Subject: driverless lifting vehicle for our reactor halls

We make polysilicon. Rods leave the reactors on steel carriers that people now push by hand. We need a driverless vehicle that backs under a loaded carrier, lifts it and takes it along the aisle. We expect to buy 20 a year.

A loaded carrier weighs 1,000 kg. Its underside is flat and 720 mm above the floor. It may be lifted only under two bearers that lie flush in it, each 60 mm wide and 1,000 mm long, with their centres 710 mm apart. Its legs leave 1,500 mm between them. Its feet must rise by at least 50 mm, and it must find the same place on the vehicle each time by its front face.

The aisles are 3.0 m wide. The vehicle must turn on the spot there, and shift sideways by 100 mm to line up. It should cover 50 m a minute on the level, loaded, and climb a 5% ramp. Floors are dry, sometimes dusty.

The halls are zone 1, gas group IIB plus hydrogen, class T4, and reach 35 °C. People walk there, so ISO 3691-4 applies. The body panels are wiped with water and alcohol every shift and must not rust or need repainting.

One charge should last eight hours, with half of that time spent driving loaded. Our chargers stand outside the zone. They suit a 51.2 V battery, give up to 50 A and send a pilot signal. They meet the vehicle's long side, with the power contacts 160 mm and the pilot contact 250 mm above the floor.

Our hoist takes 1,000 kg, and the empty vehicle must stay below that. A dead vehicle must come out, loaded, with a pull of no more than 500 N on the level.

We understand that you have machining, sheet metal, welding and assembly in house, and moulders, foundries, forges, platers and electronics firms within reach.

---

## What the carrier, the ramp and the gas ask for

I take 890 kg as the working mass, so the loaded vehicle is 1,890 kg. With 2% rolling resistance, a start up the ramp at 0.2 m/s² needs 1,890 × 9.81 × 0.07 + 1,890 × 0.2 = 1.68 kN. The other hard cases are:
- a drive wheel hanging over the foot of the ramp
- a carrier that rocks on two corners
- a stop on dust
- a hydrogen explosion inside an electrical housing

## Main choices

| Question | Taken | Set aside, and why |
|---|---|---|
| Steering | Two steered drive wheels on a diagonal, four castors | A fixed pair of wheels turns on the spot but cannot shift sideways. Between the carrier's legs there are 72 mm a side, and 3° of turn moves the vehicle's end by 64 |
| Lift | One motor, shafts, four screw jacks | A hydraulic scissor needs a pump and oil, and creeps down unless it is locked. Four motors need three more flameproof motors and must be kept level by control |
| Ignition | Flameproof housings | A purged cabinet must carry its own gas, and stops when that runs out |
| Body | Stainless skins on a painted steel frame | Painted skins would wear under daily wiping |

## Fitting under 720 mm and between the legs

Over the safety edge the vehicle is 2,456 × 1,356 mm. Its rounded corners reach 1,360 from the centre, so it turns in 2,720.

The lowered rails stand at 678. The craning eyes, at 699, are the highest things under the carrier and leave 21. The 100 mm stroke brings the rails to 778 and lifts the carrier by 58. Each rail is 130 wide and covers a 60 mm bearer with up to 35 mm of sideways error, but also presses beside it. A post on one rail reaches 760, so it meets the carrier's front face 40 mm deep as the vehicle backs in.

## Wheels that grip without unloading the castors

Each traction motor gives 3.18 N m. Through a 30:1 hub reducer that is 3.18 × 30 × 0.9 = 86 N m, or 860 N at the 200 mm wheel. Two wheels give 1.72 kN against the 1.68 needed. At 3,000 rpm the wheel runs at 1.05 m/s; I set 1 m/s.

Four springs of 19.4 N/mm, squeezed by 32 mm, press each unit down with 2.5 kN. With its own weight, about 3.1 kN reaches the floor. The two wheels then carry 6.2 of the empty vehicle's 8.7 kN, so more preload would take the castors' share. At the foot of the ramp a wheel drops up to 330 × 1,490 / 1,820 × 5% = 13.5 mm; the travel is 15 each way. Each unit slides on four ground shafts. The bushes lie 155 apart, so that the tyre's pull does not cock the guide.

For steering, 1.27 N m × 200 × 0.85 gives 216 N m, limited to 100 in steady use; the tyre scrubs at about 45. At the 300 N m peak the module 3 teeth carry 300 / 0.135 = 2.2 kN, or about 105 N/mm² at the root. The range is ±95°, for sideways travel.

## One motor, four screws

Load and fixture weigh about 10.6 kN. The motor, a 3:1 bevel box and worm jacks that rise 1 mm a turn give 3.18 × 3 × 0.85 × 2π × 0.27 / 0.001 = 13.8 kN; I rate the lift at 13. At 27% efficiency the screws hold by themselves. Shafts keep the four corners level. Ground columns take the side loads, and each jack head floats by 2.5 mm, so that its screw is spared most of them.

Each jack carries 2.6 kN, or 5.3 if the carrier rocks. Its 15 mm seat sees 2.6 kN × 70 mm / 3.8 cm³ = 48 N/mm² beside the jack's screws, or double when it rocks. The payload bends the 60 × 100 × 4 main rails to about 40 N/mm².

## Housings that hold an explosion

Battery and controls sit in two welded housings with 10 mm walls and lids 19.6 thick, sized for a 12 bar proof test. On the battery lid that is 1.2 × 404 × 494 / 22 = 10.9 kN a screw on average. Prying adds to it, so the M12 screws are grade 10.9. Held on all edges, the battery's 360 × 240 end wall sees about 0.45 × 1.2 × 240² / 10² = 311 of 355 N/mm² before its connector holes are counted, so ribs have to be worked out. The flanges are milled and then ground after welding, because welding pulls them. Nothing solid stands within 40 mm of the lids' flame paths.

The drives sit on an aluminium plate over a finned floor. I estimate the air inside at 28 K above the hall at 170 W.

## Pieces and processes at 20 a year

This volume pays for no moulds or dies. Laser, brake, saw and lathe make nearly everything.

| Pieces | Material | Process | What it asks of the shape |
|---|---|---|---|
| Body skins, cable tray | 304, 2 mm | laser, bend; corners and waist covers welded | inner bend radii 2 to 4, 1 mm gaps between covers |
| Lidar boxes and hoods | 304, 3 mm | laser, bend, weld | flat ends and gussets |
| Chassis, deck frame | S355 | saw, laser, weld, paint | pads faced after welding |
| Fork cheeks, drive plates, jack seats | S355 | laser, bore, tap, zinc | flat plate |
| Lifting fixture | S355 | laser, saw, weld, paint | column bores reamed after welding |
| Housings | S355 | laser, bend, weld, mill, grind | flanges cut from 22 mm plate |
| Wheel hubs, stub axles, lift shafts, sleeves, post | C45 | turn | round, few clampings |
| Steering gears and pinions | 42CrMo4 | turn, hob | pre-hardened |
| Spring shafts, guide columns | 42CrMo4 | turn, grind | plain running length |
| Suspension springs | spring steel | coil | closed ends |
| Deck bars, encoder pinions | acetal | mill; turn and hob | plain bars; slots in the deck sheets let them grow |
| Mounting plate, edge rails | 6061-T6 | laser and mill; bend | flat bar for the rails |
| Light lenses | acrylic | laser | flat profile |
| Light and stop boards | FR4 | circuit board | flat |

Motors, reducers, jacks, gearboxes, castors, tyres, cells, drives, scanners and glands are bought.

## Stops, cables and charging

Two safety scanners on opposite corners, four corner range sensors, a rubber edge all round and four stop buttons guard people. On dust (friction 0.3) I count 5.5 kN on the drive wheels, after guide friction. That gives 1.65 kN of braking, and 0.2 + 1,890 / (2 × 1,650) = 0.77 m to stop from 1 m/s. The protective field is 2.1 m. Where only the edge protects, the speed is 0.03 m/s.

Each motor has one hybrid cable. The traction cable arches into the steering bore, and 575 mm of it take the 95° of twist. Long runs lie on a tray over the battery. The charging contacts are live only on the pilot signal.

## Building and servicing it

1. Weld and paint the chassis, and fit the castors.
2. Build the drive units on the bench, lower them in, and bolt their shafts down last.
3. Hang the battery from below, then fit the tray and the controls from above.
4. Fit the lift drive and the jacks, set the fixture on its columns once and tighten their guides, then add the field devices and the deck frame.
5. Close the control housing through the deck frame, then fit the deck skins.
6. Fit the fixture for good, with its post.
7. Fit the safety edge, then the base skins with their lights, the waist covers, the scanners and the towing eyes.

A wheel comes off from below after its bearing cheek and six screws. The battery comes out after four screws and five plugs. For recovery, the deck sides come off and a screw in each drive unit lifts its wheel clear. That leaves no brake, and on the ramp the 5% slope outweighs the castors' 2.4%, so there the instructions must call for a braked truck, itself explosion-protected for zone 1, that first holds the vehicle by a stiff bar at its towing eyes.

## Check against the brief

Three needs are missed: the lift can't be moved by hand to free a trapped person, the rails press outside the bearers, and outside plastics and rubber can charge. The vehicle can't be released until these are mended; the table and the weak spots below say what has to change or be worked out.

| Target | Verdict |
|---|---|
| 1,000 kg | Met by calculation: 13 kN of lift against 10.6 |
| Lifted only under its bearers | Missed: rails and tie bar also touch beside them. The rails, 1,150 long, need raised strips narrower and shorter than the bearers |
| Feet up 50 mm | Met: 58, about 55 after the rails sag |
| 1,500 between legs, 720 high | Met: 72 a side, 21 over the eyes |
| Same place each time | Met lengthwise by the post. Sideways and in angle not shown: the steering's accuracy has to be worked out; backing in the last 1,580 mm at 0.03 m/s takes 53 s |
| Turn in 3.0 m | Met empty: 2,720. Loaded not shown: the carrier's outside size has to be asked for |
| 100 mm sideways | Met: 2 s to steer and about 3 s to shift |
| 50 m/min | Met: 60 |
| 5% ramp, loaded | Met on a dry floor. On dust, to be tested: steady climbing needs 1.3 of the 1.65 kN of grip, but starting at 0.2 m/s² needs 1.68. The drives are therefore to be set to start at 0.1 m/s² on the ramp, which needs 1.30 + 0.19 = 1.49 kN. A wet ramp would defeat it |
| Zone 1, IIB + H2, T4; ISO 3691-4 | Zone: not met until plastics and rubber over hydrogen's 20 cm² are made dissipative (safety edges of over 1,300 each, deck bars of 840 and 720, antennas of 114, charging plate of about 60, light lenses of about 44), then to be tested and certified. ISO 3691-4: not met until the lift can be moved by hand, then to be tested and certified |
| 35 °C | To be tested: about 63 °C inside the controls |
| Panels that don't rust | Met: 304 needs no paint. Alcohol crazes the laser-cut acrylic lenses, though, so they must be milled from polycarbonate |
| Eight hours | To be tested: I estimate 265 W for driving half of the time and 208 W for the controls; over 8 h that is 3.8 of the 4.9 kWh in a charge to 95% |
| Charger | Met: 51.2 V, 60 A contacts at 160, pilot at 250 |
| Under 1,000 kg | Met at an estimated 890, to be weighed; spreader frame and slings must stay within the other 110 |
| 500 N pull | To be tested: about 450 estimated, at 2.4% on the castors alone |

Some weak spots remain. The lift has no hand crank, so a dead vehicle leaves with its carrier raised. Nor could a trapped hand or foot be freed, so the lift needs a crank and a brake that is released by hand; how to reach them under a load has to be worked out. The steering gears run open to grit and need a cover, which isn't in the model yet. The 5 mm gap under the lifting blocks can pinch, so the lift moves only while the field around the vehicle is clear. A carrier's legs stand in that field, 72 mm away, so the scanners need a separate one for lifting that leaves out only the legs. It is still to be set up and tested with people reaching in between them and standing behind them. Only one scanner sees each long side, so if a leg hides anyone from it, barriers must keep people away wherever carriers are lifted or set down. A raised carrier's legs stand 72 mm or more outside the rubber edge, so loaded turns and sideways moves need scanner fields that are still to be worked out. Paint on the rails will wear where carriers rub, so the raised strips should be stainless.

design.py (build123d, millimetres) builds the pieces and their assembly, and ends with product, the parts list, where each made piece names the folder of its shop programs. Its other words: bodies: what moves as one, the first standing still; joins: how the copies of a body hold; joints: a tree, each at 0 in the pose drawn; stops: copies that meet at the end of a range; couples: gears, screws, belts and cables; rolls: how it runs on the floor; springs: their two ends; cables: drawn only; order: each copy with the way it comes from, and how far; show: about six seconds of the product at work; along: threaded on before the wire is fixed; carries: the load of its use; yearly: how many are made in a year; spec: the ratings, loads, sizes and flows of such a product; drives: what moves each axis; tools: tool points with their payload. Part 1 of 5:

FILE: design.py
"""Explosion-protected lifting AGV in brushed stainless sheet: two steered drive wheels, four castors, a four-screw lift."""

import math

from build123d import *


# ---------------------------------------------------------------- base skins (the front is -y)
HALF_W, HALF_L, CORNER = 650, 1200, 95
SKIN, SKIN_R, CORNER_R, SEAM = 2, 2, 4, 0.5  # sheet, inner bend radii, half a seam's gap
SKIRT_Z, BASE_Z = 75, 305
LEDGE_Z = BASE_Z - SKIN
END_SEAM_X, SIDE_SEAM_Y = 412, 485
END_FLANGE = 165
SKIN_ROWS = (105, 275)
PANEL_SCREWS_X, CORNER_SCREW_X = (-390, 0, 390), 432
CORNER_SCREWS_Y, SIDE_SCREWS_Y = (507, 1000), (-463, -112, 112, 463)
SKIN_HOLE = {5: 5.8, 6: 7}  # ISO 273 coarse, so that the seams can be evened out
WAIST_X, WAIST_Y, WAIST_Z, WAIST_FOOT, WAIST_LIP = 388, 1050, 400, 22, 17
WAIST_FOOT_SCREWS = [(x, -WAIST_Y - 12) for x in (-360, 0, 360)]
WAIST_LIP_SCREWS = [(x, WAIST_Z + 10) for x in (-432, -144, 144, 432)]
EDGE_Z, EDGE_H, EDGE_OUT, EDGE_WALL = 55.5, 37, 28, 3  # safety edge: middle height, height, stand-out, wall
EDGE_RAIL_H, EDGE_RAIL_T = 30, 5
EDGE_SCREWS_X, EDGE_SCREWS_Y = (50, 450), (-970, -320, 320, 970)
EDGE_LEAD_X, EDGE_LEAD_HOLE = 20, 8

# ---------------------------------------------------------------- deck skins and fittings
DECK_X, DECK_Y, DECK_Z = 495, 940, 646
DECK_FOOT_Z, DECK_UNDER = BASE_Z + 1, DECK_Z - SKIN
DECK_SEAMS = (-455, 745)
HOOD_ARCH_X, HOOD_ARCH_Z = 440, 392  # cable way behind the waist cover
DECK_SCREW_X = 435
FRONT_HOOD_SCREWS = [(s * x, y) for s in (-1, 1) for x, y in ((452, -877), (DECK_SCREW_X, -820), (DECK_SCREW_X, -540), (76, -470))] + [(0, -912)]
DECK_TOP_SCREWS = [(s * x, y) for s in (-1, 1) for x, y in ((DECK_SCREW_X, -380), (DECK_SCREW_X, 45), (DECK_SCREW_X, 500), (76, 730))]
REAR_HOOD_SCREWS = [(s * x, y) for s in (-1, 1) for x, y in ((452, 877), (DECK_SCREW_X, 770), (76, 760))] + [(0, 912)]
DECK_BLANKS = [(s * x, y) for s in (-1, 1) for x, y in ((96, -405), (120, -405), (75, -100))]  # screws shut the threads for another carrier's stops
DECK_SIDE_ROW, DECK_SIDE_LOW = [(y, 624) for y in (-910, -455, 0, 455, 910)], 360
STOP_Y, STOP_Z, STOP_HOLE = 905, 589, 22.3  # IEC 60947-5-1 panel hole
HAND_CONTROLS, HAND_Z, HAND_BODY = {"Mode switch": 60, "Pendant socket": 120, "Reset button": 180}, 540, 45  # in the rear hood's wall
ANTENNA_W, ANTENNA_H, ANTENNA_T, ANTENNA_X, ANTENNA_Z, ANTENNA_SIDE_Y = 57, 200, 14, 323, 522, -730
ANTENNA_SCREWS = [(x, z) for x in (-19, 19) for z in (-91, 91)]
ANTENNA_STUB, ANTENNA_STUB_OUT, ANTENNA_SOCKET = 22, 8, (8, 8)
ANTENNA_GROMMET = (16, 12, 21)  # hole, bore and lips
SPARE_HOLES = [(-ANTENNA_X + x, z) for x in (-19, 19) for z in (433, 633)]
BAR_T = 17
FRONT_BAR, FRONT_BAR_Y, CENTRE_BAR, CENTRE_BAR_Y = (840, 100), -805, (80, 900), 45
FRONT_BAR_SCREWS = [(x, 0) for x in (-360, -120, 120, 360)]  # from below
CENTRE_BAR_SCREWS = [(0, y) for y in (-390, -130, 130, 390)]  # from below
BAR_SLOT = 8  # a bar's outer screws lie in slots, so that it can grow with warmth
EYE_X, EYES_Y = 245, (-390, 565)  # the empty vehicle, 890 kg, is craned on upright legs under a spreader frame; with one leg slack, an eye carries 490 of its 1600 kg
EYES = [(s * EYE_X, y) for y in EYES_Y for s in (-1, 1)]
LOAD_SENSOR_AT, TAG_READER_AT, DECK_SENSOR_D, DECK_SENSOR_L = (-210, -240), (86, 300), 18, 50

# ---------------------------------------------------------------- corner lights and lidars
LIGHT_Z, LIGHT_H, LIGHT_WING = 187, 20, 46
LENS_DEPTH, LENS_POCKET, LENS_SCREW_X = 46, (124, 30), 69
LED_BOARD, LED_PLUG_X, BOARD_T = (150, 20), 54, 1.6
RANGER_W, RANGER_H, RANGER_FRAME = 27, 18, 3
RANGER_L, RANGER_EARS = 24, [(-18, 12), (18, 12)]
LIDAR_AT = (539, -1105)
LIDAR_BOX_X, LIDAR_BOX_Y, LIDAR_BOX_Z = 82.5, 75, (7, 89)  # half sizes; heights over the base
LIDAR_T = 3
LIDAR_Y, LIDAR_D, LIDAR_WINDOW, LIDAR_CAP, LIDAR_PILLAR = -8, 50, 43, 9, (20, 15, 8)  # pillar: width, depth at its foot and at its top
LIDAR_BODY, LIDAR_GLAND = (110, 100, 58), 18  # its flameproof case lies inside the box
LIDAR_SCREWS = [(33, -15), (-33, 15)]
BRACKET_Y, BRACKET_W, BRACKET_H, BRACKET_FOOT = 25, 74, 73, 30
BRACKET_PITCH, BRACKET_SCREW_Z, BRACKET_SCREW_OUT = 46, 59, 19
BRACKET_FEET = [(s * (LIDAR_BOX_X + BRACKET_SCREW_OUT), BRACKET_Y + k * BRACKET_PITCH / 2) for s in (-1, 1) for k in (-1, 1)]
LIDAR_CABLE_AT, LIDAR_GROMMET = (0, 28), (20, 15, 24)  # hole, bore and lips
VISOR_W, VISOR_H, VISOR_BACK, VISOR_NOSE, VISOR_FLARE = 68, 91, 65, -36, 13
GUSSET_LEG = 30  # leaves the lidar 284 degrees of view

# ---------------------------------------------------------------- welded chassis
TUBE_W, TUBE_H, TUBE_WALL = 60, 100, 4
RAIL_X, RAIL_Y, FRAME_Z = 463, 1000, 195
FRAME_TOP, RAIL_IN, RAIL_OUT = FRAME_Z + TUBE_H, RAIL_X - TUBE_W / 2, RAIL_X + TUBE_W / 2
BAY_Y, AXLE_Y = 330, 910  # cross members beside the battery and over the castors
WEB, WEB_Z = 4, (40, 300)  # bulkheads and ribs
WEB_X, WEB_Y, SIDE_WEB_Y = HALF_W - SKIN - WEB, HALF_L - SKIN - WEB, 1030
SIDE_RIBS_Y, NOSE_RIB_X, RIB_WINDOW = (-AXLE_Y, -SIDE_SEAM_Y, 0, SIDE_SEAM_Y, AXLE_Y), 300, (150, 205)
PAD, PAD_T, FOOT_PAD_L = 44, 15, 130
PAD_TOP = FRAME_TOP + PAD_T
TOW_EYES = [(s * (NOSE_RIB_X + (WEB + PAD) / 2), WEB_Y - PAD / 2) for s in (-1, 1)]  # on the rear ledge, below the scan plane
VENT = 8
CASTOR_H, CASTOR_PLATE, CASTOR_PAD, CASTOR_D, CASTOR_TRAIL = FRAME_Z - PAD_T, 140, 150, 125, 40
CASTOR_BOLTS = [(x, y) for x in (-55, 55) for y in (-55, 55)]
SERVICE_Y, SERVICE_Z, SERVICE_PLATE, SERVICE_BODY = 50, 160, (90, 80), (56, 56, 45)  # charging contacts
SERVICE_SCREWS, SERVICE_T, SERVICE_ENTRY = [(y, z) for y in (-37, 37) for z in (-30, 30)], 4, (28, 20)
PILOT_AT, PILOT_PLATE, PILOT_BODY, PILOT_SCREWS = (SERVICE_Y, 250), (60, 30), (22, 30), [(-22, 0), (22, 0)]  # more than 50 from the charging strips (IEC 60079-11)
# The isolator is a switch in a flameproof case of its own; it goes in through a window of the right bulkhead, and its handle lies sunk in the side cover.
ISOLATOR_Y, ISOLATOR_CASE, ISOLATOR_RIM, ISOLATOR_COVER_T = -285, (170, 110, 92), (15, 12), 14
ISOLATOR_SWITCH, ISOLATOR_SPINDLE, ISOLATOR_SHROUD, ISOLATOR_GLAND_Z = (70, 80, 66), 12, 86, 32
ISOLATOR_EARS, ISOLATOR_ROWS, ISOLATOR_LUG, ISOLATOR_BRACKET = (-114, 114), (-30, 30), (24, 11), (40, 170, 10)
FIELD_Z, FIELD_BOX, SMALL_BOX, ACCESSORY, ACCESSORY_X, STRAP_X = 245, (160, 60, 70), (80, 50, 28), (70, 60, 70), -200, 200
READER, READER_GLAND = (ACCESSORY[0], 80, 110), 35
FIELD_ENTRY, FIELD_ENTRIES = 21, {"rear field": -10, "Mode switch": 14, "Pendant socket": 38, "Reset button": 62}  # glands on top of a field junction box
EAR, EAR_T, SOCKET_H = 16, 3, 8  # fixing ears and sockets of bought electrical units
BOX_ENTRY = 25  # pitch of a small junction box's glands
TRAY_X, TRAY_W, TRAY_L, TRAY_Z, TRAY_LEG, TRAY_LIP = -160, 240, 540, 372, 60, 18  # 40 clear of the battery housing's flame path
TRAY_SCREWS = (-15, 15)

# ---------------------------------------------------------------- deck frame
BEAM_H, BEAM_WALL, SIDE_BEAM_W, SPINE_W = 40, 3, 80, 40
BEAM_Z = DECK_UNDER - BEAM_H / 2
SIDE_BEAM_X, SIDE_BEAM_Y = RAIL_OUT - SIDE_BEAM_W / 2, 930
BEAM_IN = RAIL_OUT - SIDE_BEAM_W
END_BEAM, SEAM_BEAMS = (-915, 30), ((-465, 40), (745, 60))  # middle and width; the control housing's lid lifts out between the front two
POST_Y, POST_W, FOOT_T, FOOT_SCREW_Y = 790, 40, 10, 48
POST_X = RAIL_OUT - POST_W / 2  # a post stands 45 from the control housing's flame path; IEC 60079-14 asks for 40
POST_H = DECK_UNDER - BEAM_H - PAD_TOP - FOOT_T
SPINE_ENDS = [y - s * width / 2 for s, (y, width) in zip((-1, 1), SEAM_BEAMS)]
SPINE_L, SPINE_Y = SPINE_ENDS[1] - SPINE_ENDS[0], sum(SPINE_ENDS) / 2
BOSS_D, BOSS_THREAD, KEY_HOLE, NUT_HOLE = 24, 24, 20, 10

# ---------------------------------------------------------------- drive unit (origin on the floor under the wheel)
DRIVE_X, DRIVE_Y = 210, (BAY_Y + AXLE_Y) / 2
WHEEL_D, WHEEL_W, RIM_D, AXLE_Z = 200, 75, 160, 100
RIM_SHOULDER, RIM_KNURL = (168, 4), (0, 25)  # the tyre's band is pressed over the knurl onto the shoulder
WEB_FROM, WEB_TO, HUB_PILOT, HUB_PCD = 20, 30, 40, 63  # the wheel screws' heads pass the bearing by 1.5, so that it stays on its stub
CHEEK_IN, CHEEK_T, CHEEK_W = 48, 20, 140
CHEEK_OUT, CHEEK_X = CHEEK_IN + CHEEK_T, CHEEK_IN + CHEEK_T / 2
CHEEK_SCREW_Y, CHEEK_DOWEL_Y, CHEEK_NOTCH = 32, 55, (30, 34)
CHEEK_THREAD, DOWEL_IN, DOWEL_SOCKET = 21, 12, 10
CHEEK_NOSE, CHEEK_BAR, CHEEK_BAR_SCREW_Y = 45, (148, 20), 63  # the bearing cheek comes off from below, to change the wheel
REDUCER_D, REDUCER_FLANGE, REDUCER_PCD, REDUCER_NECK = 100, 130, 116, 37
STUB_FLANGE, STUB_SHOULDER, STUB_NECK = (82, 8), 50, 30
BEARING_6005, BEARING_RACE, BEARING_LIP = (25, 47, 12), 32, 41  # over its inner ring; the bore behind its outer ring
TRACTION_RATIO, STEER_RATIO, STEER_RANGE = 30, 40, 95
MODULE, GEAR_TEETH, PINION_TEETH, BACKLASH = 3, 90, 18, 0.15
MESH = MODULE * (GEAR_TEETH + PINION_TEETH) / 2
GEAR_Z, GEAR_T, GEAR_BORE, GEAR_SEAT, GEAR_RELIEF = 232, 23, 80, 20, (160, 18)
RING_BORE, RING_D, RING_H, RING_PITCH, RING_PCI, RING_PCO, RING_SINK = 90, 210, 25, 147.5, 112, 187, 8.6
RING_Z = GEAR_Z + GEAR_SEAT
COLLAR_T, COLLAR_D, COLLAR_BORE, SPIGOT = 6, 134, 70, 5
PLATE_Z, PLATE_T, PLATE_X, PLATE_Y = RING_Z + RING_H + COLLAR_T, 15, 150, 242
PLATE_TOP = PLATE_Z + PLATE_T
PINION_AT, PINION_Z, PINION_FACE, PINION_L = (0, -MESH), GEAR_Z - 2, GEAR_T + 4, 60
PINION_WASHER = (30, 4)
ENCODER_ANGLE, ENCODER_PCD, ENCODER_PINION_Z, ENCODER_PINION_L = 222, 70, GEAR_Z + 8, 46
ENCODER_AT = (MESH * math.cos(math.radians(ENCODER_ANGLE)), MESH * math.sin(math.radians(ENCODER_ANGLE)))
STEER_FLANGE, STEER_SPIGOT, STEER_PCD, STEER_BOX_H, STEER_SHAFT = 90, 80, 100, 110, 20
DOG_R, DOG_H, DOG_STOP, STOP_POST, STOP_THREAD = 117, 10, 113, (20, 25), 17  # the dog meets a post at 104 degrees
SWITCH_D, SWITCH_L, SWITCH_GAP, SWITCH_ANGLE = 12, 50, 1.5, 101  # a switch sees the dog from 97 degrees on; its thread sets the gap
SWITCH_Z = GEAR_Z + GEAR_T + DOG_H + SWITCH_GAP
DRIVE_BOX_AT = (0, 165)
MOTOR_CABLE_D, CLIP_Y, CLIP_Z, ARCH_Z = 14, 215, 445, 575  # the traction cable arches from a clip into the steering bore: 575 mm twist by 165 degrees a metre
MAST_T, MAST_W, MAST_FOOT, MAST_Y, MAST_SCREWS = 3, 40, 34, 221, [(22, -11), (22, 11)]
BORE_CUSHION_T = 10
SPRING_X, SPRING_Y, TRAVEL = 80, 210, 15  # a wheel drops 13 at the foot of a 5% ramp
SPRING_SPOTS = [(x, y) for x in (-SPRING_X, SPRING_X) for y in (-SPRING_Y, SPRING_Y)]
SPRING_WIRE, SPRING_D, SPRING_L, SPRING_FREE, SPRING_COILS = 6, 52, 112, 144, 7  # 19.4 N/mm: 620 N as fitted, 330 N at full droop
ANGLE, ANGLE_T, ANGLE_L, SPOT_FACE = 80, 10, 240, (40, 1)  # the shafts' seats are milled in one clamping of the welded chassis
# Every guide is a steel sleeve with a PTFE-lined bush in each end, and runs dry on a ground shaft.
GUIDE_D, GUIDE_PLAY, BUSH_D, BUSH_L, BUSH_SEAT = 25, 0.08, 28, 25, 26
SLEEVE_D, SLEEVE_RELIEF, SLEEVE_FLANGE_D, SLEEVE_PCD = 36, 26, 62, 50
SPRING_FLANGE_T, SHAFT_FOOT, CAP_D, CAP_T = 12, (36, 6), 56, 8
SHAFT_THREADS = {-1: (12, 25), 1: (10, 31)}  # lower and upper end: size and depth
SHAFT_Z, SPRING_Z = FRAME_Z + ANGLE_T - SPOT_FACE[1], PLATE_TOP + SPRING_FLANGE_T
JACKING_AT, JACKING_L, JACKING_GAP, LUG = (150, -95), 140, 3, (150, 60)  # wound down onto its lug, a screw lifts the braked wheel off the floor with 4.4 kN
# servo flanges: square, spigot, bolt circle, screw, shaft, shaft length, body length, with brake
BIG_MOTOR, SMALL_MOTOR = (80, 70, 90, 6, 19, 35, 190, True), (60, 50, 70, 5, 14, 30, 130, False)
MOTOR_FLANGE_T = 10

# ---------------------------------------------------------------- lifting fixture
FORK_X, FORK_W, FORK_Y, FORK_T, FORK_Z = 355, 130, (-450, 700), 15, DECK_Z + 5
BLOCK_L, BLOCK_T, TIE_W = 150, 12, 100
FORK_TOP = FORK_Z + BLOCK_T + FORK_T
LIFT_Y, FORK_L = sum(FORK_Y) / 2, FORK_Y[1] - FORK_Y[0]
STIFFENER = (60, FORK_L - 2 * BLOCK_L, 12)  # under each rail
GUARD_D, GUARD_WALL, GUARD_L, GUARD_GAP = 63.5, 2.6, 110, 4  # a tube fills the deck's hole round each jack at any height
LOCATOR_AT, LOCATOR_D, LOCATOR_H = (350, -365), 28, 82  # the vehicle backs under its carrier, and the post stays in front of it

# ---------------------------------------------------------------- lift drive
STROKE, JACK_X, JACK_Y, WORM_OFF, JACK_LEAD, JACK_RATIO, BEVEL_RATIO = 100, 345, 530, 32, 6, 6, 3
LIFT_RANGE = (-1, STROKE + 4)  # the hard stops lie beyond the working stroke
SEAT_Z, SEAT_T, LINE_H = 460, 15, 40
LINE_X, LINE_Z = JACK_X + WORM_OFF, SEAT_Z + LINE_H
JACK_SCREW, JACK_TUBE, JACK_BODY, JACK_KEY = 30, (42, 115), (80, 76), (6, 3)
# A jack's head floats on a hardened rocker pin, which centres it with 30 N/mm under full load; a lip under the screw's flange keeps it on.
JACK_HEAD, JACK_PCD, JACK_THREAD, JACK_ROOF, JACK_FLANGE, JACK_FLOAT = (56, 50), 42, 12, 14, (42, 12), 2.5
ROCKER_D, ROCKER_L, ROCKER_CROWN, ROCKER_POCKET = 20, 30, 20, (21, 6)
JACK_FEET = [(x, y) for x in (-55, 70) for y in (-30, 30)]
COLUMN_AT, COLUMN_COLLAR, COLUMN_PIN = (-25, 80), 34, 16  # from the jack: outboard, toward the middle
COLUMN_FLANGE_T, SLEEVE_DOWN, SLEEVE_UP = 10, 20, 80
# A column locates the fixture by a short land in a reamed bore, and hangs between two soft cushions, so that it tilts with the rail's 0.5 degrees of sag and weld pull.
# A stop with the load raised puts 340 N on a corner: the column gives by 0.75 and takes 320 N, the jack's screw 22 N. The guides are tightened with the fixture on their columns.
COLUMN_LAND, LAND_PLAY, CUSHION, CUSHION_SQUEEZE, COLUMN_WASHER_T = (18, 4), 0.05, (32, 4), 0.4, 5
DISC_D, DISC_T, COLUMN_THREADS = 44, 8, {-1: (10, 20), 1: (8, 23)}
COLUMN_Z = SEAT_Z - SLEEVE_DOWN - LIFT_RANGE[1]
PEDESTAL_IN, PEDESTAL_H = 35, SEAT_Z - SEAT_T - PAD_T - FRAME_TOP
PEDESTALS_Y = (LIFT_Y - JACK_Y + PEDESTAL_IN, LIFT_Y, LIFT_Y + JACK_Y - PEDESTAL_IN)
CAP_SCREWS = [(x, y) for x in (-13, 13) for y in (-30, 30)]
SEAT_END, SEAT_BRACKET = 150, [(COLUMN_AT[0] + x, 133) for x in (-12, 12)]
BEVEL, BEVEL_FOOT, BEVEL_NECK = 80, 120, 75
BEVEL_FEET = [(x, y) for x in (-50, 50) for y in (-50, 50)]
STUB_END, LINE_D, LINE_BAR = 72, 18, 20
COUPLING_D, COUPLING_HUB, SHAFT_GAP, SPIDER_T = 40, 25, 16, 12  # jaw coupling, size 19
LINE_SHAFT_L, CROSS_SHAFT_L = JACK_Y - 2 * (STUB_END + SHAFT_GAP), LINE_X - 2 * (STUB_END + SHAFT_GAP)
KEY_W, KEY_L, KEY_DEEP, KEY_OVER, KEY_IN = 6, 20, 3.5, 2.8, 15  # DIN 6885 A
MOTOR_KEYS = {19: (6, 3.5), 14: (5, 3)}  # shaft: width and depth of its key
LIFT_SWITCH_Z = (COLUMN_Z - DISC_T / 2, COLUMN_Z + STROKE - DISC_T / 2)  # they see the stop disc over the last 6 mm, where the drive creeps
DECK_BOX_X = 200

# ---------------------------------------------------------------- flameproof housings (length along their own y)
# Ex db IIB + H2: walls, lids and lid screws are sized for a proof test at 12 bar, 1.5 times the reference pressure. With prying, the worst M12 10.9,
# tightened to 50 kN, then carries 56 of its 70 kN (62 at 15 bar), and the flame path stays shut at its outer edge.
TUB_W, TUB_T, TUB_R, WALL_T, FLANGE_OUT, GRIND = 380, 10, 23, 10, 30, 0.4
FLANGE_T = LID_T = 20 - GRIND  # plate, less what is ground off the flame path
FLANGE_PLATE = 22  # a flange is cut thicker, and milled flat on the welded housing before it is ground
LID_SCREW_OUT, LID_SCREW_L, LID_SPANS = 12, 35, 5  # from the wall; spans across the width
LID_EAR, LID_EAR_HOLE = (40, 52), 16  # the battery's lid is slung from two ears
HANDLE_D, HANDLE_R, HANDLE_W, HANDLE_H, HANDLE_X = 10, 20, 120, 40, 140  # the control housing's lid, 27 kg, is lifted by two handles
BATTERY_L, BATTERY_H, CONTROL_L, CONTROL_H = 470, 250, 340, 220
BATTERY_Z, HANGER_X, HANGER_T, HANGER_DEPTH, BATTERY_EAR_T = 60, 80, 20, 20, 12  # the battery hangs under the cross members, and is lowered out
RUNNER_X, RUNNER_T = 90, 12
CONTROL_AT = (-188, -692, PAD_TOP + RUNNER_T)
FLOOR_BAR, FLOOR_BAR_HOLES = (310, 30, 12), (-135, -35, 35, 135)
FLOOR_TOP, SHELF_T = TUB_T + FLOOR_BAR[2], 4
CELLS, CELLS_X, CELL_BAR_Y, CELL_BOSS, CELL_POLE = (160, 380, 150), 85, 205, 8, (55, 165)
SHELF, SHELF_SCREWS = (252, 380), [(x, y) for x in (-40, 40) for y in (-178, 178)]
SHELF_Z = FLOOR_TOP + CELLS[2] + CELL_BOSS
SOCKET_Z, PLUG_OUT = 205, 55
BATTERY_SOCKETS, PILOT_SOCKET = [(-SERVICE_Y, SOCKET_Z), (SERVICE_Y, SOCKET_Z)], (130, SOCKET_Z)  # the pilot has an entry of its own, in the right wall
# The drives and the converter lose their heat through an aluminium plate and a gap pad into the finned floor; a fan carries the rest to the walls.
# Of 170 W at rated pull, and 100 W over a shift, the 1.1 m2 outside take 20 and 12 K, the pad 1.5 and 1 K; the air inside stays 28 and 17 K over the hall's.
# The floor bars are faced after welding, to their height over the floor, and the plate's rim is milled from its underside: the gap is 2, and the pad still presses where the floor bows by 0.5.
CONTROL_BAR_Y, MOUNT_PLATE, MOUNT_BOSS, MOUNT_T, MOUNT_RIM, MOUNT_THREAD = 140, (350, 312), (316, 244), 15, 5, 9
GEAR_Z0 = FLOOR_TOP + MOUNT_RIM  # the units of the control housing stand here
MOUNT_Z, GAP_PAD = GEAR_Z0 - MOUNT_T, (310, 240, 3)
FIN_H, FIN_T, FINS_X = 60, 4, [25 * k for k in (-6, -5, -2, -1, 0, 1, 2, 5, 6)]  # between and beside the runners
# glands of the control housing: x, z, thread
REAR_GLANDS = {"power": (-65, 58, 25), "lift": (-22, 103, 25), "rear traction": (21, 58, 25), "rear steering": (21, 103, 20),
               "rear sensors": (64, 58, 20), "battery": (64, 103, 20), "deck": (64, 148, 20), "rear field": (107, 58, 20), "rear lidar": (107, 103, 20),
               "front sensors": (107, 148, 20), "front steering": (150, 58, 20), "front traction": (150, 103, 25)}
FRONT_GLANDS = {"reader": (-12, 43, 20), "front antenna": (25, 58, 20), "side antenna": (60, 58, 20), "front lidar": (115, 43, 20), "front field": (150, 43, 20)}
PLUG_ROWS = [REAR_GLANDS[name][1] - GEAR_Z0 for name in ("rear traction", "rear steering")]  # the units' plugs face their glands
# No cable is 3 m long, so every gland is a barrier gland, with compound poured round the single cores (IEC 60079-14).
GLANDS, COUPLER = {20: (12, 27, 50), 25: (17, 36, 56)}, (0, 24, 26)  # by thread: bore, across flats, length outside
# bought units: size with the ears along its second figure, places, turn
CONTACTOR = (55, 55, 60)
BATTERY_GEAR = {"Battery manager": ((90, 130, 40), [(45, 40)], 0), "Main fuse": ((40, 80, 45), [(-50, -110)], 0), "Control fuse": ((24, 40, 30), [(8, -75)], 0),
                "Contactor": (CONTACTOR, [(-50, 15), (-50, 120)], 0), "Charging contactor": (CONTACTOR, [(92, -115)], 0), "Precharge unit": ((34, 80, 35), [(-106, 120)], 0),
                "Pilot barrier": ((22, 90, 55), [(110, 10)], 0)}
CONTROL_GEAR = {"Distribution block": ((66, 70, 60), [(-82, 55)], 0), "Lift drive": ((40, 130, 130), [(-22, 25)], 0), "Twin drive": ((40, 130, 130), [(21, 25), (150, 25)], 0),
                "Safety controller": ((78, 130, 140), [(86, 25)], 0), "Converter": ((50, 90, 110), [(-150, 62)], 0), "Computer": ((45, 150, 130), [(60, -107)], 90),
                "Fan": ((25, 60, 63), [(-53, -78)], 0)}
COMPUTER_PLUGS_Y, COMPUTER_PLUGS = -95, {"reader": 10, "front antenna": 38, "side antenna": 64, "supply": 90, "network": 116}  # all on its top
KEEP_ALIVE_Y = 82  # the drives' 24 V plugs
STOP_BOARD, STOP_BOARD_AT = (88, 120), (-112, -61)
STOP_BOARD_PLUGS = {"supply": (-21, 46), "controller": (34, 27), "outputs": (34, -22)}
STOP_BOARD_HOLES = [(x, y) for x in (-39, 39) for y in (-55, 55)]

# ---------------------------------------------------------------- ISO metric screws
PITCH = {3: 0.5, 4: 0.7, 5: 0.8, 6: 1, 8: 1.25, 10: 1.5, 12: 1.75}
CLEAR = {3: 3.4, 4: 4.5, 5: 5.5, 6: 6.6, 8: 9, 10: 11, 12: 13.5}
CAP_HEAD = {3: 5.5, 4: 7, 5: 8.5, 6: 10, 8: 13, 10: 16, 12: 18}
HEX_M12 = (18, 7.5, 10.8)  # across flats; height of an ISO 4017 head and of an ISO 4032 nut
CLINCH = {4: (5.4, 7.9), 5: (6.4, 8.7)}  # shank and body of self-clinching nuts
RIVET_NUT, RIVET_HEAD = {5: (7, 10, 5.5), 6: (9, 13.5, 6.5)}, 0.6  # hole, length as set, thread length; depth of the flush head

UP, DOWN, RIGHT, LEFT, BACK, FRONT = (0, 0, 1), (0, 0, -1), (1, 0, 0), (-1, 0, 0), (0, 1, 0), (0, -1, 0)
ON, UNDER = (Align.CENTER, Align.CENTER, Align.MIN), (Align.CENTER, Align.CENTER, Align.MAX)
DIAGONAL = math.sqrt(0.5)
ENDS = (Rot(0, 0, 0), Rot(0, 0, 180))  # the rear repeats the front, turned half round
LIDAR_PLACE = Pos(*LIDAR_AT, BASE_Z) * Rot(0, 0, 45)
CHAMFER_HALF = CORNER * DIAGONAL


# ================================================================ features that many pieces share
def ring_of(pcd, count, first=0):
    return [(pcd / 2 * math.cos(a), pcd / 2 * math.sin(a)) for a in (math.radians(first + k * 360 / count) for k in range(count))]


def moved(spots, x=0, y=0):
    return [(a + x, b + y) for a, b in spots]


def at_x(spots, x):
    return [(x, y, z) for y, z in spots]


def at_y(spots, y):
    return [(x, y, z) for x, z in spots]


def at_z(spots, z):
    return [(x, y, z) for x, y in spots]


def facing(point, out):
    return Plane(point, z_dir=out).location


def point_of(place, *point):
    return tuple((place * Pos(*point)).position)


def way_of(place, way):
    return tuple(round(v, 6) for v in (place * Pos(*way)).position - place.position)


def through(spots, d):
    """Holes right through, along z."""
    with Locations(*spots):
        Hole(d / 2)


def sink(points, out, d, depth):
    """Flat-bottomed holes from points of a face that looks along out."""
    with Locations(*[facing(p, out) for p in points]):
        Cylinder(d / 2, depth, align=UNDER, mode=Mode.SUBTRACT)


def tap(points, out, d, depth):
    """Blind threads, drilled three pitches deeper."""
    sink(points, out, d, depth)
    sink(points, out, d - PITCH[d], depth + 3 * PITCH[d])


def rivet_holes(points, out, d, wall):
    """Countersunk holes for rivet nuts of thread d."""
    r = RIVET_NUT[d][0] / 2
    with Locations(*[facing(p, out) for p in points]):
        CounterSinkHole(r, r + RIVET_HEAD, wall, 90)


def block(size, at=(0, 0, 0), mode=Mode.ADD):
    with Locations(at):
        Box(*size, align=ON, mode=mode)


def round_bar(d, z0, z1, at=(0, 0), mode=Mode.ADD):
    with Locations((*at, z0)):
        Cylinder(d / 2, z1 - z0, align=ON, mode=mode)


def stepped(z, *steps, edge=0.5, bore=False):
    """(radius, z) along a stepped shaft or bore that starts at z; steps are (diameter, length); every outer corner has a lead-in."""
    points, sign = [], -1 if bore else 1
    for k, (d, length) in enumerate(steps):
        free = [not 0 <= n < len(steps) or sign * (d - steps[n][0]) > 2 * edge for n in (k - 1, k + 1)]
        points += [(d / 2 - sign * edge, z), (d / 2, z + edge)] if free[0] else [(d / 2, z)]
        z += length
        points += [(d / 2, z - edge), (d / 2 - sign * edge, z)] if free[1] else [(d / 2, z)]
    return points


def half_section(outside, bore=None):
    """The sketch that a turned piece is revolved from."""
    with BuildSketch(Plane.XZ) as section:
        Polygon(*outside, *(bore or [(0, outside[0][1]), (0, outside[-1][1])])[::-1], align=None)
    return section.sketch


def sheet_section(path, t, r):
    """The section of a bent sheet: path is one of its faces, the metal lies to the left, r is the inner radius."""
    face = [Vector(*p) for p in path]
    ways = [(b - a).normalized() for a, b in zip(face, face[1:])]
    left = [Vector(-w.Y, w.X) for w in ways]
    other = [face[0] + left[0] * t, *(p + (a + b) * (t / (1 + a.dot(b))) for p, a, b in zip(face[1:], left, left[1:])), face[-1] + left[-1] * t]
    with BuildSketch() as section:
        Polygon(*face, *other[::-1], align=None)
        for k in range(1, len(face) - 1):
            radii = (r + t, r) if ways[k - 1].cross(ways[k]).Z > 0 else (r, r + t)
            for corner, radius in zip((face[k], other[k]), radii):
                fillet(section.vertices().sort_by_distance(corner)[0], radius)
    return section.sketch


def outline(points, r=0):
    with BuildSketch() as sketch:
        Polygon(*points, align=None)
        if r:
            fillet(sketch.vertices(), r)
    return sketch.sketch


def mirrored(half):
    """An outline from its right half, bottom to top."""
    return [*half, *((-x, y) for x, y in half[::-1])]


def box_tube(w, h, wall):
    """EN 10219 hollow section."""
    with BuildSketch() as section:
        RectangleRounded(w, h, 2 * wall)
        RectangleRounded(w - 2 * wall, h - 2 * wall, wall, mode=Mode.SUBTRACT)
    return section.sketch


def tooth_gaps(teeth):
    """The gaps between involute teeth of 20 degrees; a tooth points along +x."""
    pitch, angle = MODULE * teeth / 2, math.radians(20)
    base, root, tip = pitch * math.cos(angle), pitch - 1.25 * MODULE, pitch + 1.2 * MODULE
    involute = lambda a: math.tan(a) - a
    half = lambda r: (math.pi * MODULE / 2 + BACKLASH) / 2 / pitch - involute(angle) + involute(math.acos(min(1, base / r)))
    start = max(base, root)
    flank = [(r * math.cos(half(r)), r * math.sin(half(r))) for r in (start + (tip - start) * (k / 6) ** 1.5 for k in range(7))]
    foot = (root * math.cos(half(root)), root * math.sin(half(root)))
    with BuildSketch() as gap:
        with BuildLine():
            Spline(*flank)
            if base > root:
                Line(foot, flank[0])
            mirror(about=Plane.XZ)
            ThreePointArc(foot, (root, 0), (foot[0], -foot[1]))
            Line(flank[-1], (flank[-1][0], -flank[-1][1]))
        make_face()
    return Sketch([Rot(0, 0, (k + 0.5) * 360 / teeth) * gap.face() for k in range(teeth)])


def ear_spots(size, at=(0, 0), turn=0):
    """The two fixing holes of a bought electrical unit."""
    return moved(ring_of(size[1] + EAR, 2, 90 + turn), *at)


def gear_spots(gear):
    return [spot for size, places, turn in gear.values() for at in places for spot in ear_spots(size, at, turn)]


# ================================================================ skins, stainless 304
def end_panel(eyes):
    with BuildPart() as panel:
        extrude(Plane.YZ * sheet_section([(END_FLANGE, BASE_Z), (0, BASE_Z), (0, SKIRT_Z)], SKIN, SKIN_R), END_SEAM_X - SEAM, both=True)
        sink([(x, 0, z) for x in PANEL_SCREWS_X for z in SKIN_ROWS], FRONT, SKIN_HOLE[6], SKIN)
        through(moved(WAIST_FOOT_SCREWS, y=HALF_L), CLINCH[5][0])
        if eyes:  # for the tow eyes
            through([(x, HALF_L - y) for x, y in TOW_EYES], CLEAR[12])
    return panel.part


def make_end_panel():
    return end_panel(False)


def make_rear_end_panel():
    return end_panel(True)


def corner_path(hand):
    """A corner's outer face in plan, from the corner of the full rectangle; hand is 1 on the right and -1 on the left."""
    path = [(END_SEAM_X + SEAM - HALF_W, 0), (-CORNER, 0), (0, CORNER), (0, HALF_L - SIDE_SEAM_Y - SEAM)]
    return [(hand * x, y) for x, y in path][::hand]


def corner_wall(hand):
    slot = CORNER + LIGHT_WING
    with BuildPart() as wall:
        extrude(Plane.XY.offset(SKIRT_Z) * sheet_section(corner_path(hand), SKIN, CORNER_R), LEDGE_Z - SKIRT_Z, dir=UP)
        block((2 * slot, 2 * slot, LIGHT_H + 2 * SEAM), (0, 0, LIGHT_Z - LIGHT_H / 2 - SEAM), Mode.SUBTRACT)  # the light strip wraps the corner
        with Locations(Pos(-hand * CORNER / 2, CORNER / 2, LIGHT_Z + LIGHT_H / 2) * Rot(0, 0, hand * 45)):
            Box(RANGER_W + 2 * SEAM, 4 * SKIN, RANGER_H + SEAM, align=ON, mode=Mode.SUBTRACT)
        sink([(hand * (CORNER_SCREW_X - HALF_W), 0, z) for z in SKIN_ROWS], FRONT, SKIN_HOLE[6], SKIN)
        sink([(0, HALF_L - y, z) for y in CORNER_SCREWS_Y for z in SKIN_ROWS], (hand, 0, 0), SKIN_HOLE[6], SKIN)
    return wall.part


def make_right_corner_wall():
    return corner_wall(1)


def make_left_corner_wall():
    return corner_wall(-1)


def corner_top(hand):
    path = corner_path(1)
    inner, step = RAIL_OUT + SEAM - HALF_W, HALF_L - DECK_Y - 2 * SEAM
    with BuildPart() as top:
        with BuildSketch() as plan:
            Polygon(*[(hand * x, y) for x, y in [*path, (inner, path[-1][1]), (inner, step), (path[0][0], step)]][::hand], align=None)
            for x, y in path[1:3]:
                fillet(plan.vertices().sort_by_distance((hand * x, y, 0))[0], CORNER_R + SKIN)
        extrude(amount=SKIN)
        if hand > 0:  # this corner carries a lidar
            on_top = Pos(-HALF_W, HALF_L) * LIDAR_PLACE
            through([point_of(on_top, *p)[:2] for p in BRACKET_FEET], CLINCH[5][0])
            through([point_of(on_top, *LIDAR_CABLE_AT)[:2]], LIDAR_GROMMET[0])
    return top.part


def make_right_corner_top():
    return corner_top(1)


def make_left_corner_top():
    return corner_top(-1)


def side_cover(window):
    with BuildPart() as cover:
        extrude(Plane.XZ * sheet_section([(0, SKIRT_Z), (0, BASE_Z), (RAIL_OUT + SEAM - HALF_W, BASE_Z)], SKIN, SKIN_R), SIDE_SEAM_Y - SEAM, both=True)
        sink([(0, y, z) for y in SIDE_SCREWS_Y for z in SKIN_ROWS], RIGHT, SKIN_HOLE[6], SKIN)
        if window:  # round the charging contacts, their pilot and the isolator's handle
            with BuildSketch(Plane.YZ):
                for at, (width, height) in (((SERVICE_Y, SERVICE_Z), SERVICE_PLATE), (PILOT_AT, PILOT_PLATE)):
                    with Locations(at):
                        RectangleRounded(width + 4, height + 4, 5)
                with Locations((ISOLATOR_Y, SERVICE_Z)):
                    Circle(ISOLATOR_SHROUD / 2 + 2)
            extrude(amount=-SKIN, mode=Mode.SUBTRACT)
    return cover.part


def make_service_side_cover():
    return side_cover(True)


def make_plain_side_cover():
    return side_cover(False)


WAIST_DEPTH, BEND_ROOM = WAIST_Y - DECK_Y, SKIN + SKIN_R
WAIST_WING = WAIST_DEPTH - 2 * BEND_ROOM  # run of the angled ends


def make_waist_cover():
    path = [(WAIST_DEPTH - SKIN, WAIST_Z + WAIST_LIP), (WAIST_DEPTH - SKIN, WAIST_Z), (0, WAIST_Z), (0, BASE_Z + SKIN), (-WAIST_FOOT, BASE_Z + SKIN)]
    plan = [(WAIST_X, -WAIST_FOOT - 1), (WAIST_X, BEND_ROOM), (WAIST_X + WAIST_WING, BEND_ROOM + WAIST_WING), (WAIST_X + WAIST_WING, WAIST_DEPTH + 1)]
    with BuildPart() as cover:
        extrude(Plane.YZ * sheet_section(path, SKIN, SKIN_R), DECK_X, both=True)
        extrude(outline(mirrored(plan)), DECK_Z, mode=Mode.INTERSECT)
        for side in (-1, 1):  # notches for the antenna leads
            block((14, 36, 2 * WAIST_LIP), (side * ANTENNA_X, WAIST_DEPTH, WAIST_Z - 2 * SKIN), Mode.SUBTRACT)
        sink(at_y(WAIST_LIP_SCREWS, WAIST_DEPTH - SKIN), FRONT, SKIN_HOLE[5], SKIN)
        through(moved(WAIST_FOOT_SCREWS, y=WAIST_Y), SKIN_HOLE[5])
    return cover.part


def make_waist_cheek():
    length, height, clip = WAIST_WING / DIAGONAL, WAIST_Z - SKIN - BASE_Z, BEND_ROOM
    with BuildPart() as cheek:
        extrude(outline([(-2, SKIN + clip), (0, SKIN + clip), (0, 0), (length + 3.5, 0), (length + 3.5, height - clip), (length, height), (0, height), (-2, height - clip)]), SKIN / 2, both=True)
    return cheek.part


def bar_holes(spots, turn):
    """The sketch of the holes for a deck bar's inner screws, and of the slots for its outer ones."""
    with BuildSketch() as holes:
        with Locations(*spots[1:-1]):
            Circle(CLEAR[5] / 2)
        with Locations(spots[0], spots[-1]):
            SlotOverall(BAR_SLOT, CLEAR[5], rotation=turn)
    return holes.sketch


def deck_hood(depth, top_screws, front):
    """End wall and top of the deck box in one; the origin lies on the wall's outer face."""
    with BuildPart() as hood:
        extrude(Plane.YZ * sheet_section([(depth - SEAM, DECK_Z), (0, DECK_Z), (0, DECK_FOOT_Z)], SKIN, SKIN_R), DECK_X, both=True)
        block((2 * HOOD_ARCH_X, 4 * SKIN, HOOD_ARCH_Z), mode=Mode.SUBTRACT)
        through(moved(top_screws, y=DECK_Y), SKIN_HOLE[5])
        sink(at_y(WAIST_LIP_SCREWS, 0), FRONT, CLINCH[5][0], SKIN)
        if front:
            extrude(Pos(0, FRONT_BAR_Y + DECK_Y, DECK_UNDER) * bar_holes(FRONT_BAR_SCREWS, 0), SKIN, dir=UP, mode=Mode.SUBTRACT)
            sink(at_y(moved(ANTENNA_SCREWS, ANTENNA_X, ANTENNA_Z), 0), FRONT, CLINCH[4][0], SKIN)
            sink(at_y(SPARE_HOLES, 0), FRONT, CLEAR[4], SKIN)
        else:
            sink([(-x, 0, HAND_Z) for x in HAND_CONTROLS.values()], FRONT, STOP_HOLE, SKIN)
    return hood.part


def make_front_deck_hood():
    return deck_hood(DECK_Y + DECK_SEAMS[0], FRONT_HOOD_SCREWS, True)


def make_rear_deck_hood():
    return deck_hood(DECK_Y - DECK_SEAMS[1], [(-x, -y) for x, y in REAR_HOOD_SCREWS], False)


JACKS = [(hand * JACK_X, LIFT_Y + end * JACK_Y) for end in (-1, 1) for hand in (1, -1)]
COLUMNS = [(hand * (JACK_X + COLUMN_AT[0]), LIFT_Y + end * (JACK_Y - COLUMN_AT[1])) for end in (-1, 1) for hand in (1, -1)]


def make_deck_top():
    with BuildPart() as top:
        block((2 * DECK_X, DECK_SEAMS[1] - DECK_SEAMS[0] - 2 * SEAM, SKIN), (0, sum(DECK_SEAMS) / 2, 0))
        through(DECK_TOP_SCREWS, SKIN_HOLE[5])
        extrude(Pos(0, CENTRE_BAR_Y) * bar_holes(CENTRE_BAR_SCREWS, 90), SKIN, dir=UP, mode=Mode.SUBTRACT)
        through(DECK_BLANKS, CLINCH[5][0])
        through(EYES, CLEAR[12])
        through([LOAD_SENSOR_AT, TAG_READER_AT], DECK_SENSOR_D + 0.5)
        through(JACKS, round(GUARD_D) + 2 * GUARD_GAP)  # under the lifting blocks
        through(COLUMNS, COLUMN_COLLAR + 2 * GUARD_GAP)
    return top.part


DECK_SIDE_SCREWS = DECK_SIDE_ROW + [(s * POST_Y, DECK_SIDE_LOW) for s in (-1, 1)]
ANTENNA_LEAD_AT = (ANTENNA_SIDE_Y, ANTENNA_Z - ANTENNA_H / 2 - ANTENNA_STUB - 16)


def deck_side(antenna):
    y = DECK_Y - SKIN
    with BuildPart() as side:
        extrude(outline(mirrored([(y, DECK_FOOT_Z), (y, DECK_UNDER - SKIN_R), (y - SKIN_R, DECK_UNDER)])), SKIN)
        through(DECK_SIDE_SCREWS, SKIN_HOLE[5])
        through([(s * STOP_Y, STOP_Z) for s in (-1, 1)], STOP_HOLE)
        if antenna:
            through(moved(ANTENNA_SCREWS, ANTENNA_SIDE_Y, ANTENNA_Z), CLINCH[4][0])
            through([ANTENNA_LEAD_AT], ANTENNA_GROMMET[0])  # for its lead
    return side.part


def make_right_deck_side():
    return deck_side(True)


def make_left_deck_side():
    return deck_side(False)


BAR_THREAD = 11


def deck_bar(size, screws):
    with BuildPart() as bar:
        block((*size, BAR_T))
        tap(at_z(screws, 0), DOWN, 5, BAR_THREAD)
    return bar.part


def make_front_bar():
    return deck_bar(FRONT_BAR, FRONT_BAR_SCREWS)


def make_centre_bar():
    return deck_bar(CENTRE_BAR, CENTRE_BAR_SCREWS)


# ================================================================ safety edge
def edge_path(out):
    """Half way round the base, so far outside the skins, from the middle of the front to the middle of the rear."""
    with BuildLine() as path:
        FilletPolyline((2 * SEAM, -HALF_L - out), (HALF_W + out, -HALF_L - out), (HALF_W + out, HALF_L + out), (2 * SEAM, HALF_L + out), radius=CORNER + out)
    return path.wire()


EDGE_RAIL_MID = EDGE_RAIL_T / 2 - SKIN
EDGE_RAIL_OUT = EDGE_RAIL_T - SKIN
EDGE_SCREWS = [([(x, s * (HALF_L + EDGE_RAIL_OUT), 0) for x in EDGE_SCREWS_X], (0, s, 0)) for s in (-1, 1)] + [([(HALF_W + EDGE_RAIL_OUT, y, 0) for y in EDGE_SCREWS_Y], RIGHT)]
COUNTERSINK_M4 = 9  # ISO 10642


def make_edge_rail():
    with BuildPart() as rail:
        with BuildSketch(Plane.YZ.offset(2 * SEAM)):
            with Locations((-HALF_L - EDGE_RAIL_MID, 0)):
                Rectangle(EDGE_RAIL_T, EDGE_RAIL_H)
        sweep(path=edge_path(EDGE_RAIL_MID))
        for points, out in EDGE_SCREWS:
            with Locations(*[facing(p, out) for p in points]):
                CounterSinkHole(CLEAR[4] / 2, COUNTERSINK_M4 / 2, EDGE_RAIL_T, 90)
        sink([(EDGE_LEAD_X, -HALF_L - EDGE_RAIL_OUT, 0)], FRONT, EDGE_LEAD_HOLE, EDGE_RAIL_T)
    return rail.part

def make_safety_edge():
    nose = EDGE_H / 2
    with BuildPart() as edge:
        with BuildSketch(Plane.YZ.offset(2 * SEAM)) as section:
            with Locations((-HALF_L - SEAM, 0)):
                Rectangle(EDGE_OUT - SEAM, EDGE_H, align=(Align.MAX, Align.CENTER))
            fillet(section.vertices().group_by(Axis.X)[0], nose - 2)
            with Locations((-HALF_L - EDGE_RAIL_OUT, 0)):  # lips cover the rail's edges
                Rectangle(EDGE_RAIL_T, EDGE_RAIL_H + 2 * SEAM, align=(Align.MIN, Align.CENTER), mode=Mode.SUBTRACT)
            with Locations((-HALF_L - EDGE_OUT + EDGE_WALL + 9, 0)):  # the switching chamber
                Circle(9, mode=Mode.SUBTRACT)
        sweep(path=edge_path(EDGE_RAIL_OUT))
    return edge.part


# ================================================================ corner light (origin: middle of the angled face, -y outward)
def make_light_lens():
    wing = (LIGHT_WING - 2.5) * DIAGONAL
    tip, ear = (CHAMFER_HALF + wing, wing + SKIN / DIAGONAL), 9
    half = [(CHAMFER_HALF, 0), (tip[0], wing), tip, (tip[0] + ear, tip[1] + ear), (tip[0] + ear, LENS_DEPTH), (LENS_POCKET[0] / 2, LENS_DEPTH), (LENS_POCKET[0] / 2, LENS_DEPTH - LENS_POCKET[1])]
    with BuildPart() as lens:
        with BuildSketch() as plan:
            Polygon(*mirrored(half), align=None)
            fillet(plan.vertices().group_by(Axis.Y)[0], CORNER_R + SKIN)
            fillet(plan.vertices().filter_by_position(Axis.Y, half[-1][1] - 1, half[-1][1] + 1), 10)
        extrude(amount=LIGHT_H / 2, both=True)
        tap([(s * LENS_SCREW_X, LENS_DEPTH, 0) for s in (-1, 1)], BACK, 3, 10)
        tap(at_z(RANGER_EARS, LIGHT_H / 2), UP, 3, 9)
    return lens.part


def make_led_board():
    with BuildPart() as board:
        block((*LED_BOARD, BOARD_T))
        through([(s * LENS_SCREW_X, 0) for s in (-1, 1)], 3.2)
    return board.part


def make_range_sensor():
    with BuildPart() as sensor:
        block((RANGER_W, RANGER_L, RANGER_H), (0, RANGER_L / 2, 0))
        block((2 * RANGER_EARS[1][0] + 8, 8, EAR_T), (0, RANGER_EARS[1][1], 0))
        through(RANGER_EARS, CLEAR[3])
        add(make_range_sensor_face(), mode=Mode.SUBTRACT)
    return sensor.part


def make_range_sensor_face():
    with BuildPart() as face:
        with BuildSketch(Plane.XZ):
            with Locations((0, RANGER_H / 2)):
                RectangleRounded(RANGER_W - 2 * RANGER_FRAME, RANGER_H - 2 * RANGER_FRAME, RANGER_FRAME)
        extrude(amount=-1)
    return face.part


# ================================================================ lidar box (origin: on the base under the lidar, -y outward)
def make_lidar_cover():
    (low, top), slot = LIDAR_BOX_Z, LIDAR_D / 2 + LIDAR_PILLAR[1] + 1
    with BuildPart() as cover:
        extrude(Plane.YZ * sheet_section([(LIDAR_BOX_Y, low), (LIDAR_BOX_Y, top), (-LIDAR_BOX_Y, top), (-LIDAR_BOX_Y, low)], LIDAR_T, LIDAR_T), LIDAR_BOX_X, both=True)
        through([(0, LIDAR_Y)], LIDAR_D + 2)
        block((LIDAR_PILLAR[0] + 2, slot, 2 * LIDAR_T), (0, LIDAR_Y + slot / 2, top - LIDAR_T), Mode.SUBTRACT)  # for the lidar's pillar
        through(moved(LIDAR_SCREWS, y=LIDAR_Y), CLEAR[4])
    return cover.part


def make_lidar_box_end():
    low, top = LIDAR_BOX_Z
    with BuildPart() as end:
        with BuildSketch() as sketch:
            with Locations((0, low)):
                Rectangle(2 * (LIDAR_BOX_Y - LIDAR_T), top - low - LIDAR_T, align=(Align.CENTER, Align.MIN))
            fillet(sketch.vertices().group_by(Axis.Y)[-1], LIDAR_T + 0.5)
        extrude(amount=LIDAR_T / 2, both=True)
        through([(BRACKET_Y + k * BRACKET_PITCH / 2, BRACKET_SCREW_Z) for k in (-1, 1)], CLINCH[5][0])
    return end.part


def make_lidar_bracket():
    with BuildPart() as bracket:
        extrude(Plane.XZ * sheet_section([(0, BRACKET_H), (0, 0), (BRACKET_FOOT, 0)], LIDAR_T, LIDAR_T), BRACKET_W / 2, both=True)
        fillet(bracket.edges().filter_by(Axis.Z).group_by(Axis.X)[-1], 10)
        fillet(bracket.edges().filter_by(Axis.X).group_by(Axis.Z)[-1], 5)
        sink([(LIDAR_T, k * BRACKET_PITCH / 2, BRACKET_SCREW_Z) for k in (-1, 1)], RIGHT, SKIN_HOLE[5], LIDAR_T)
        through([(BRACKET_SCREW_OUT, k * BRACKET_PITCH / 2) for k in (-1, 1)], SKIN_HOLE[5])
    return bracket.part


def make_lidar_hood():
    with BuildPart() as hood:
        extrude(Plane.YZ * sheet_section([(VISOR_BACK, 0), (VISOR_BACK, VISOR_H), (VISOR_NOSE, VISOR_H)], LIDAR_T, LIDAR_T), VISOR_W / 2, both=True)
        with BuildSketch(Plane.XZ.offset(-VISOR_BACK)):  # the foot flares to both sides
            Rectangle(VISOR_W + 2 * VISOR_FLARE, VISOR_FLARE + LIDAR_T, align=(Align.CENTER, Align.MIN))
            with Locations(*[(s * (VISOR_W / 2 + VISOR_FLARE), VISOR_FLARE + LIDAR_T) for s in (-1, 1)]):
                Circle(VISOR_FLARE, mode=Mode.SUBTRACT)
        extrude(amount=LIDAR_T)
    return hood.part


def make_hood_gusset():
    back, top, nose = VISOR_BACK - LIDAR_T, VISOR_H - LIDAR_T, VISOR_NOSE + 4
    with BuildPart() as gusset:
        extrude(outline([(back, 0), (back, top - LIDAR_T), (back - LIDAR_T, top), (nose, top), (nose, top - 12), (back - GUSSET_LEG, top - 29), (back - GUSSET_LEG, 0)]), LIDAR_T / 2, both=True)
    return gusset.part


def make_lidar_body():
    r, top, under, (width, foot, head) = LIDAR_D / 2, LIDAR_WINDOW + LIDAR_CAP, -LIDAR_T - LIDAR_BODY[2], LIDAR_PILLAR
    with BuildPart() as body:
        block(LIDAR_BODY, (0, 4, under))
        fillet(body.edges().filter_by(Axis.Z), 12)
        round_bar(20, under - LIDAR_GLAND, under, (0, LIDAR_CABLE_AT[1] - LIDAR_Y))
        round_bar(LIDAR_D, -LIDAR_T, 0)
        round_bar(LIDAR_D, LIDAR_WINDOW, top)
        fillet(body.edges().group_by(Axis.Z)[-1], 1.5)
        extrude(Plane.YZ * outline([(r, -LIDAR_T), (r + foot, -LIDAR_T), (r + head, top), (r, top)]), width / 2, both=True)  # the pillar behind the window
        block((width, 12, LIDAR_CAP), (0, r - 2, LIDAR_WINDOW))
        sink(at_z(LIDAR_SCREWS, -LIDAR_T), UP, 4, 10)
    return body.part


def make_lidar_window():
    with BuildPart() as window:
        round_bar(LIDAR_D - 0.4, 0, LIDAR_WINDOW)
    return window.part


def grommet(hole, bore, outside):
    """The sheet's outer face lies at z = 0."""
    lip = 2
    with BuildPart() as ring:
        with Locations((0, 0, lip / 2), (0, 0, -SKIN - lip / 2)):
            Cylinder(outside / 2, lip)
        fillet(ring.edges(), 0.4 * lip)
        round_bar(hole, -SKIN, 0)  # the groove that the sheet sits in
        through([(0, 0)], bore)
        fillet(ring.edges().filter_by(GeomType.CIRCLE).filter_by(lambda e: abs(e.radius - bore / 2) < 0.01), 0.2 * lip)
    return ring.part


def make_lidar_grommet():
    return grommet(*LIDAR_GROMMET)


def make_antenna_grommet():
    return grommet(*ANTENNA_GROMMET)


# ================================================================ bought fittings on the deck
def make_stop_collar():
    with BuildPart() as collar:
        revolve(half_section(stepped(-14, (22, 14), (36, 14), edge=1)))
    return collar.part


def make_stop_bezel():
    with BuildPart() as bezel:
        revolve(half_section([(15, 14), (18, 16), (18, 24), (15, 28)]))
    return bezel.part


def make_stop_head():
    with BuildPart() as head:
        revolve(half_section([(14, 28), (15, 31), (18.5, 33), (18.5, 37), (17, 39), (11, 40)]))
    return head.part


def make_stop_nut():
    with BuildPart() as nut:
        round_bar(29, -SKIN - 6, -SKIN)
        through([(0, 0)], 22)
    return nut.part


def hand_control(height):
    """A unit for a 22 mm panel hole."""
    with BuildPart() as unit:
        revolve(half_section(stepped(-HAND_BODY, (22, HAND_BODY), (30, height), edge=1)))
    return unit.part


def make_reset_button():
    with BuildPart() as button:
        add(hand_control(10))
        round_bar(22, 10, 13)
    return button.part


def make_mode_switch():
    with BuildPart() as switch:
        add(hand_control(12))
        block((3, 20, 22), (0, 0, 12))  # its key
    return switch.part


def make_pendant_socket():
    with BuildPart() as socket:
        add(hand_control(14))
        sink([(0, 0, 14)], UP, 18, 11)
    return socket.part


STOP_CONTACTS = (38, 28, 33)


def make_stop_contacts():
    with BuildPart() as contacts:
        block(STOP_CONTACTS, (0, 0, -14 - STOP_CONTACTS[2]))
        fillet(contacts.edges().filter_by(Axis.Z), 2)
    return contacts.part


ANTENNA_BASE = 8


def make_antenna():
    with BuildPart() as antenna:
        with BuildSketch():
            RectangleRounded(ANTENNA_W, ANTENNA_H, 5)
        extrude(amount=ANTENNA_BASE)
        with BuildSketch(Plane.XY.offset(ANTENNA_BASE)):
            RectangleRounded(ANTENNA_W - 8, ANTENNA_H - 34, 6)
        extrude(amount=ANTENNA_T - ANTENNA_BASE)
        fillet(antenna.edges().group_by(Axis.Z)[-1], 3)
        with Locations(facing((0, -ANTENNA_H / 2, ANTENNA_STUB_OUT), BACK)):
            Cylinder(5.5, 22, align=ON)  # the boss of its socket
        sink([(0, -ANTENNA_H / 2, ANTENNA_STUB_OUT)], FRONT, *ANTENNA_SOCKET)
        through(ANTENNA_SCREWS, CLEAR[4])
    return antenna.part


def make_antenna_plug():
    with BuildPart() as plug:
        with Locations(facing((0, -ANTENNA_H / 2, ANTENNA_STUB_OUT), FRONT)):
            Cylinder(5.5, ANTENNA_STUB, align=ON)
            Cylinder(ANTENNA_SOCKET[0] / 2, ANTENNA_SOCKET[1], align=UNDER)
    return plug.part


def make_eye_bolt():
    with BuildPart() as bolt:  # M12, with the sizes of DIN 580
        revolve(half_section([(5, -20.5), (6, -19.5), (6, 0), (15, 0), (15, 4.5), (3.4, 10)]))
        with Locations(Location((0, 0, 26), (90, 0, 0))):
            Torus(21, 6)
    return bolt.part


def deck_sensor(d, height, bevel):
    with BuildPart() as sensor:
        revolve(half_section([(DECK_SENSOR_D / 2, -DECK_SENSOR_L), (DECK_SENSOR_D / 2, 0), (d / 2, 0), (d / 2, height - bevel), (d / 2 - bevel, height)]))
    return sensor.part
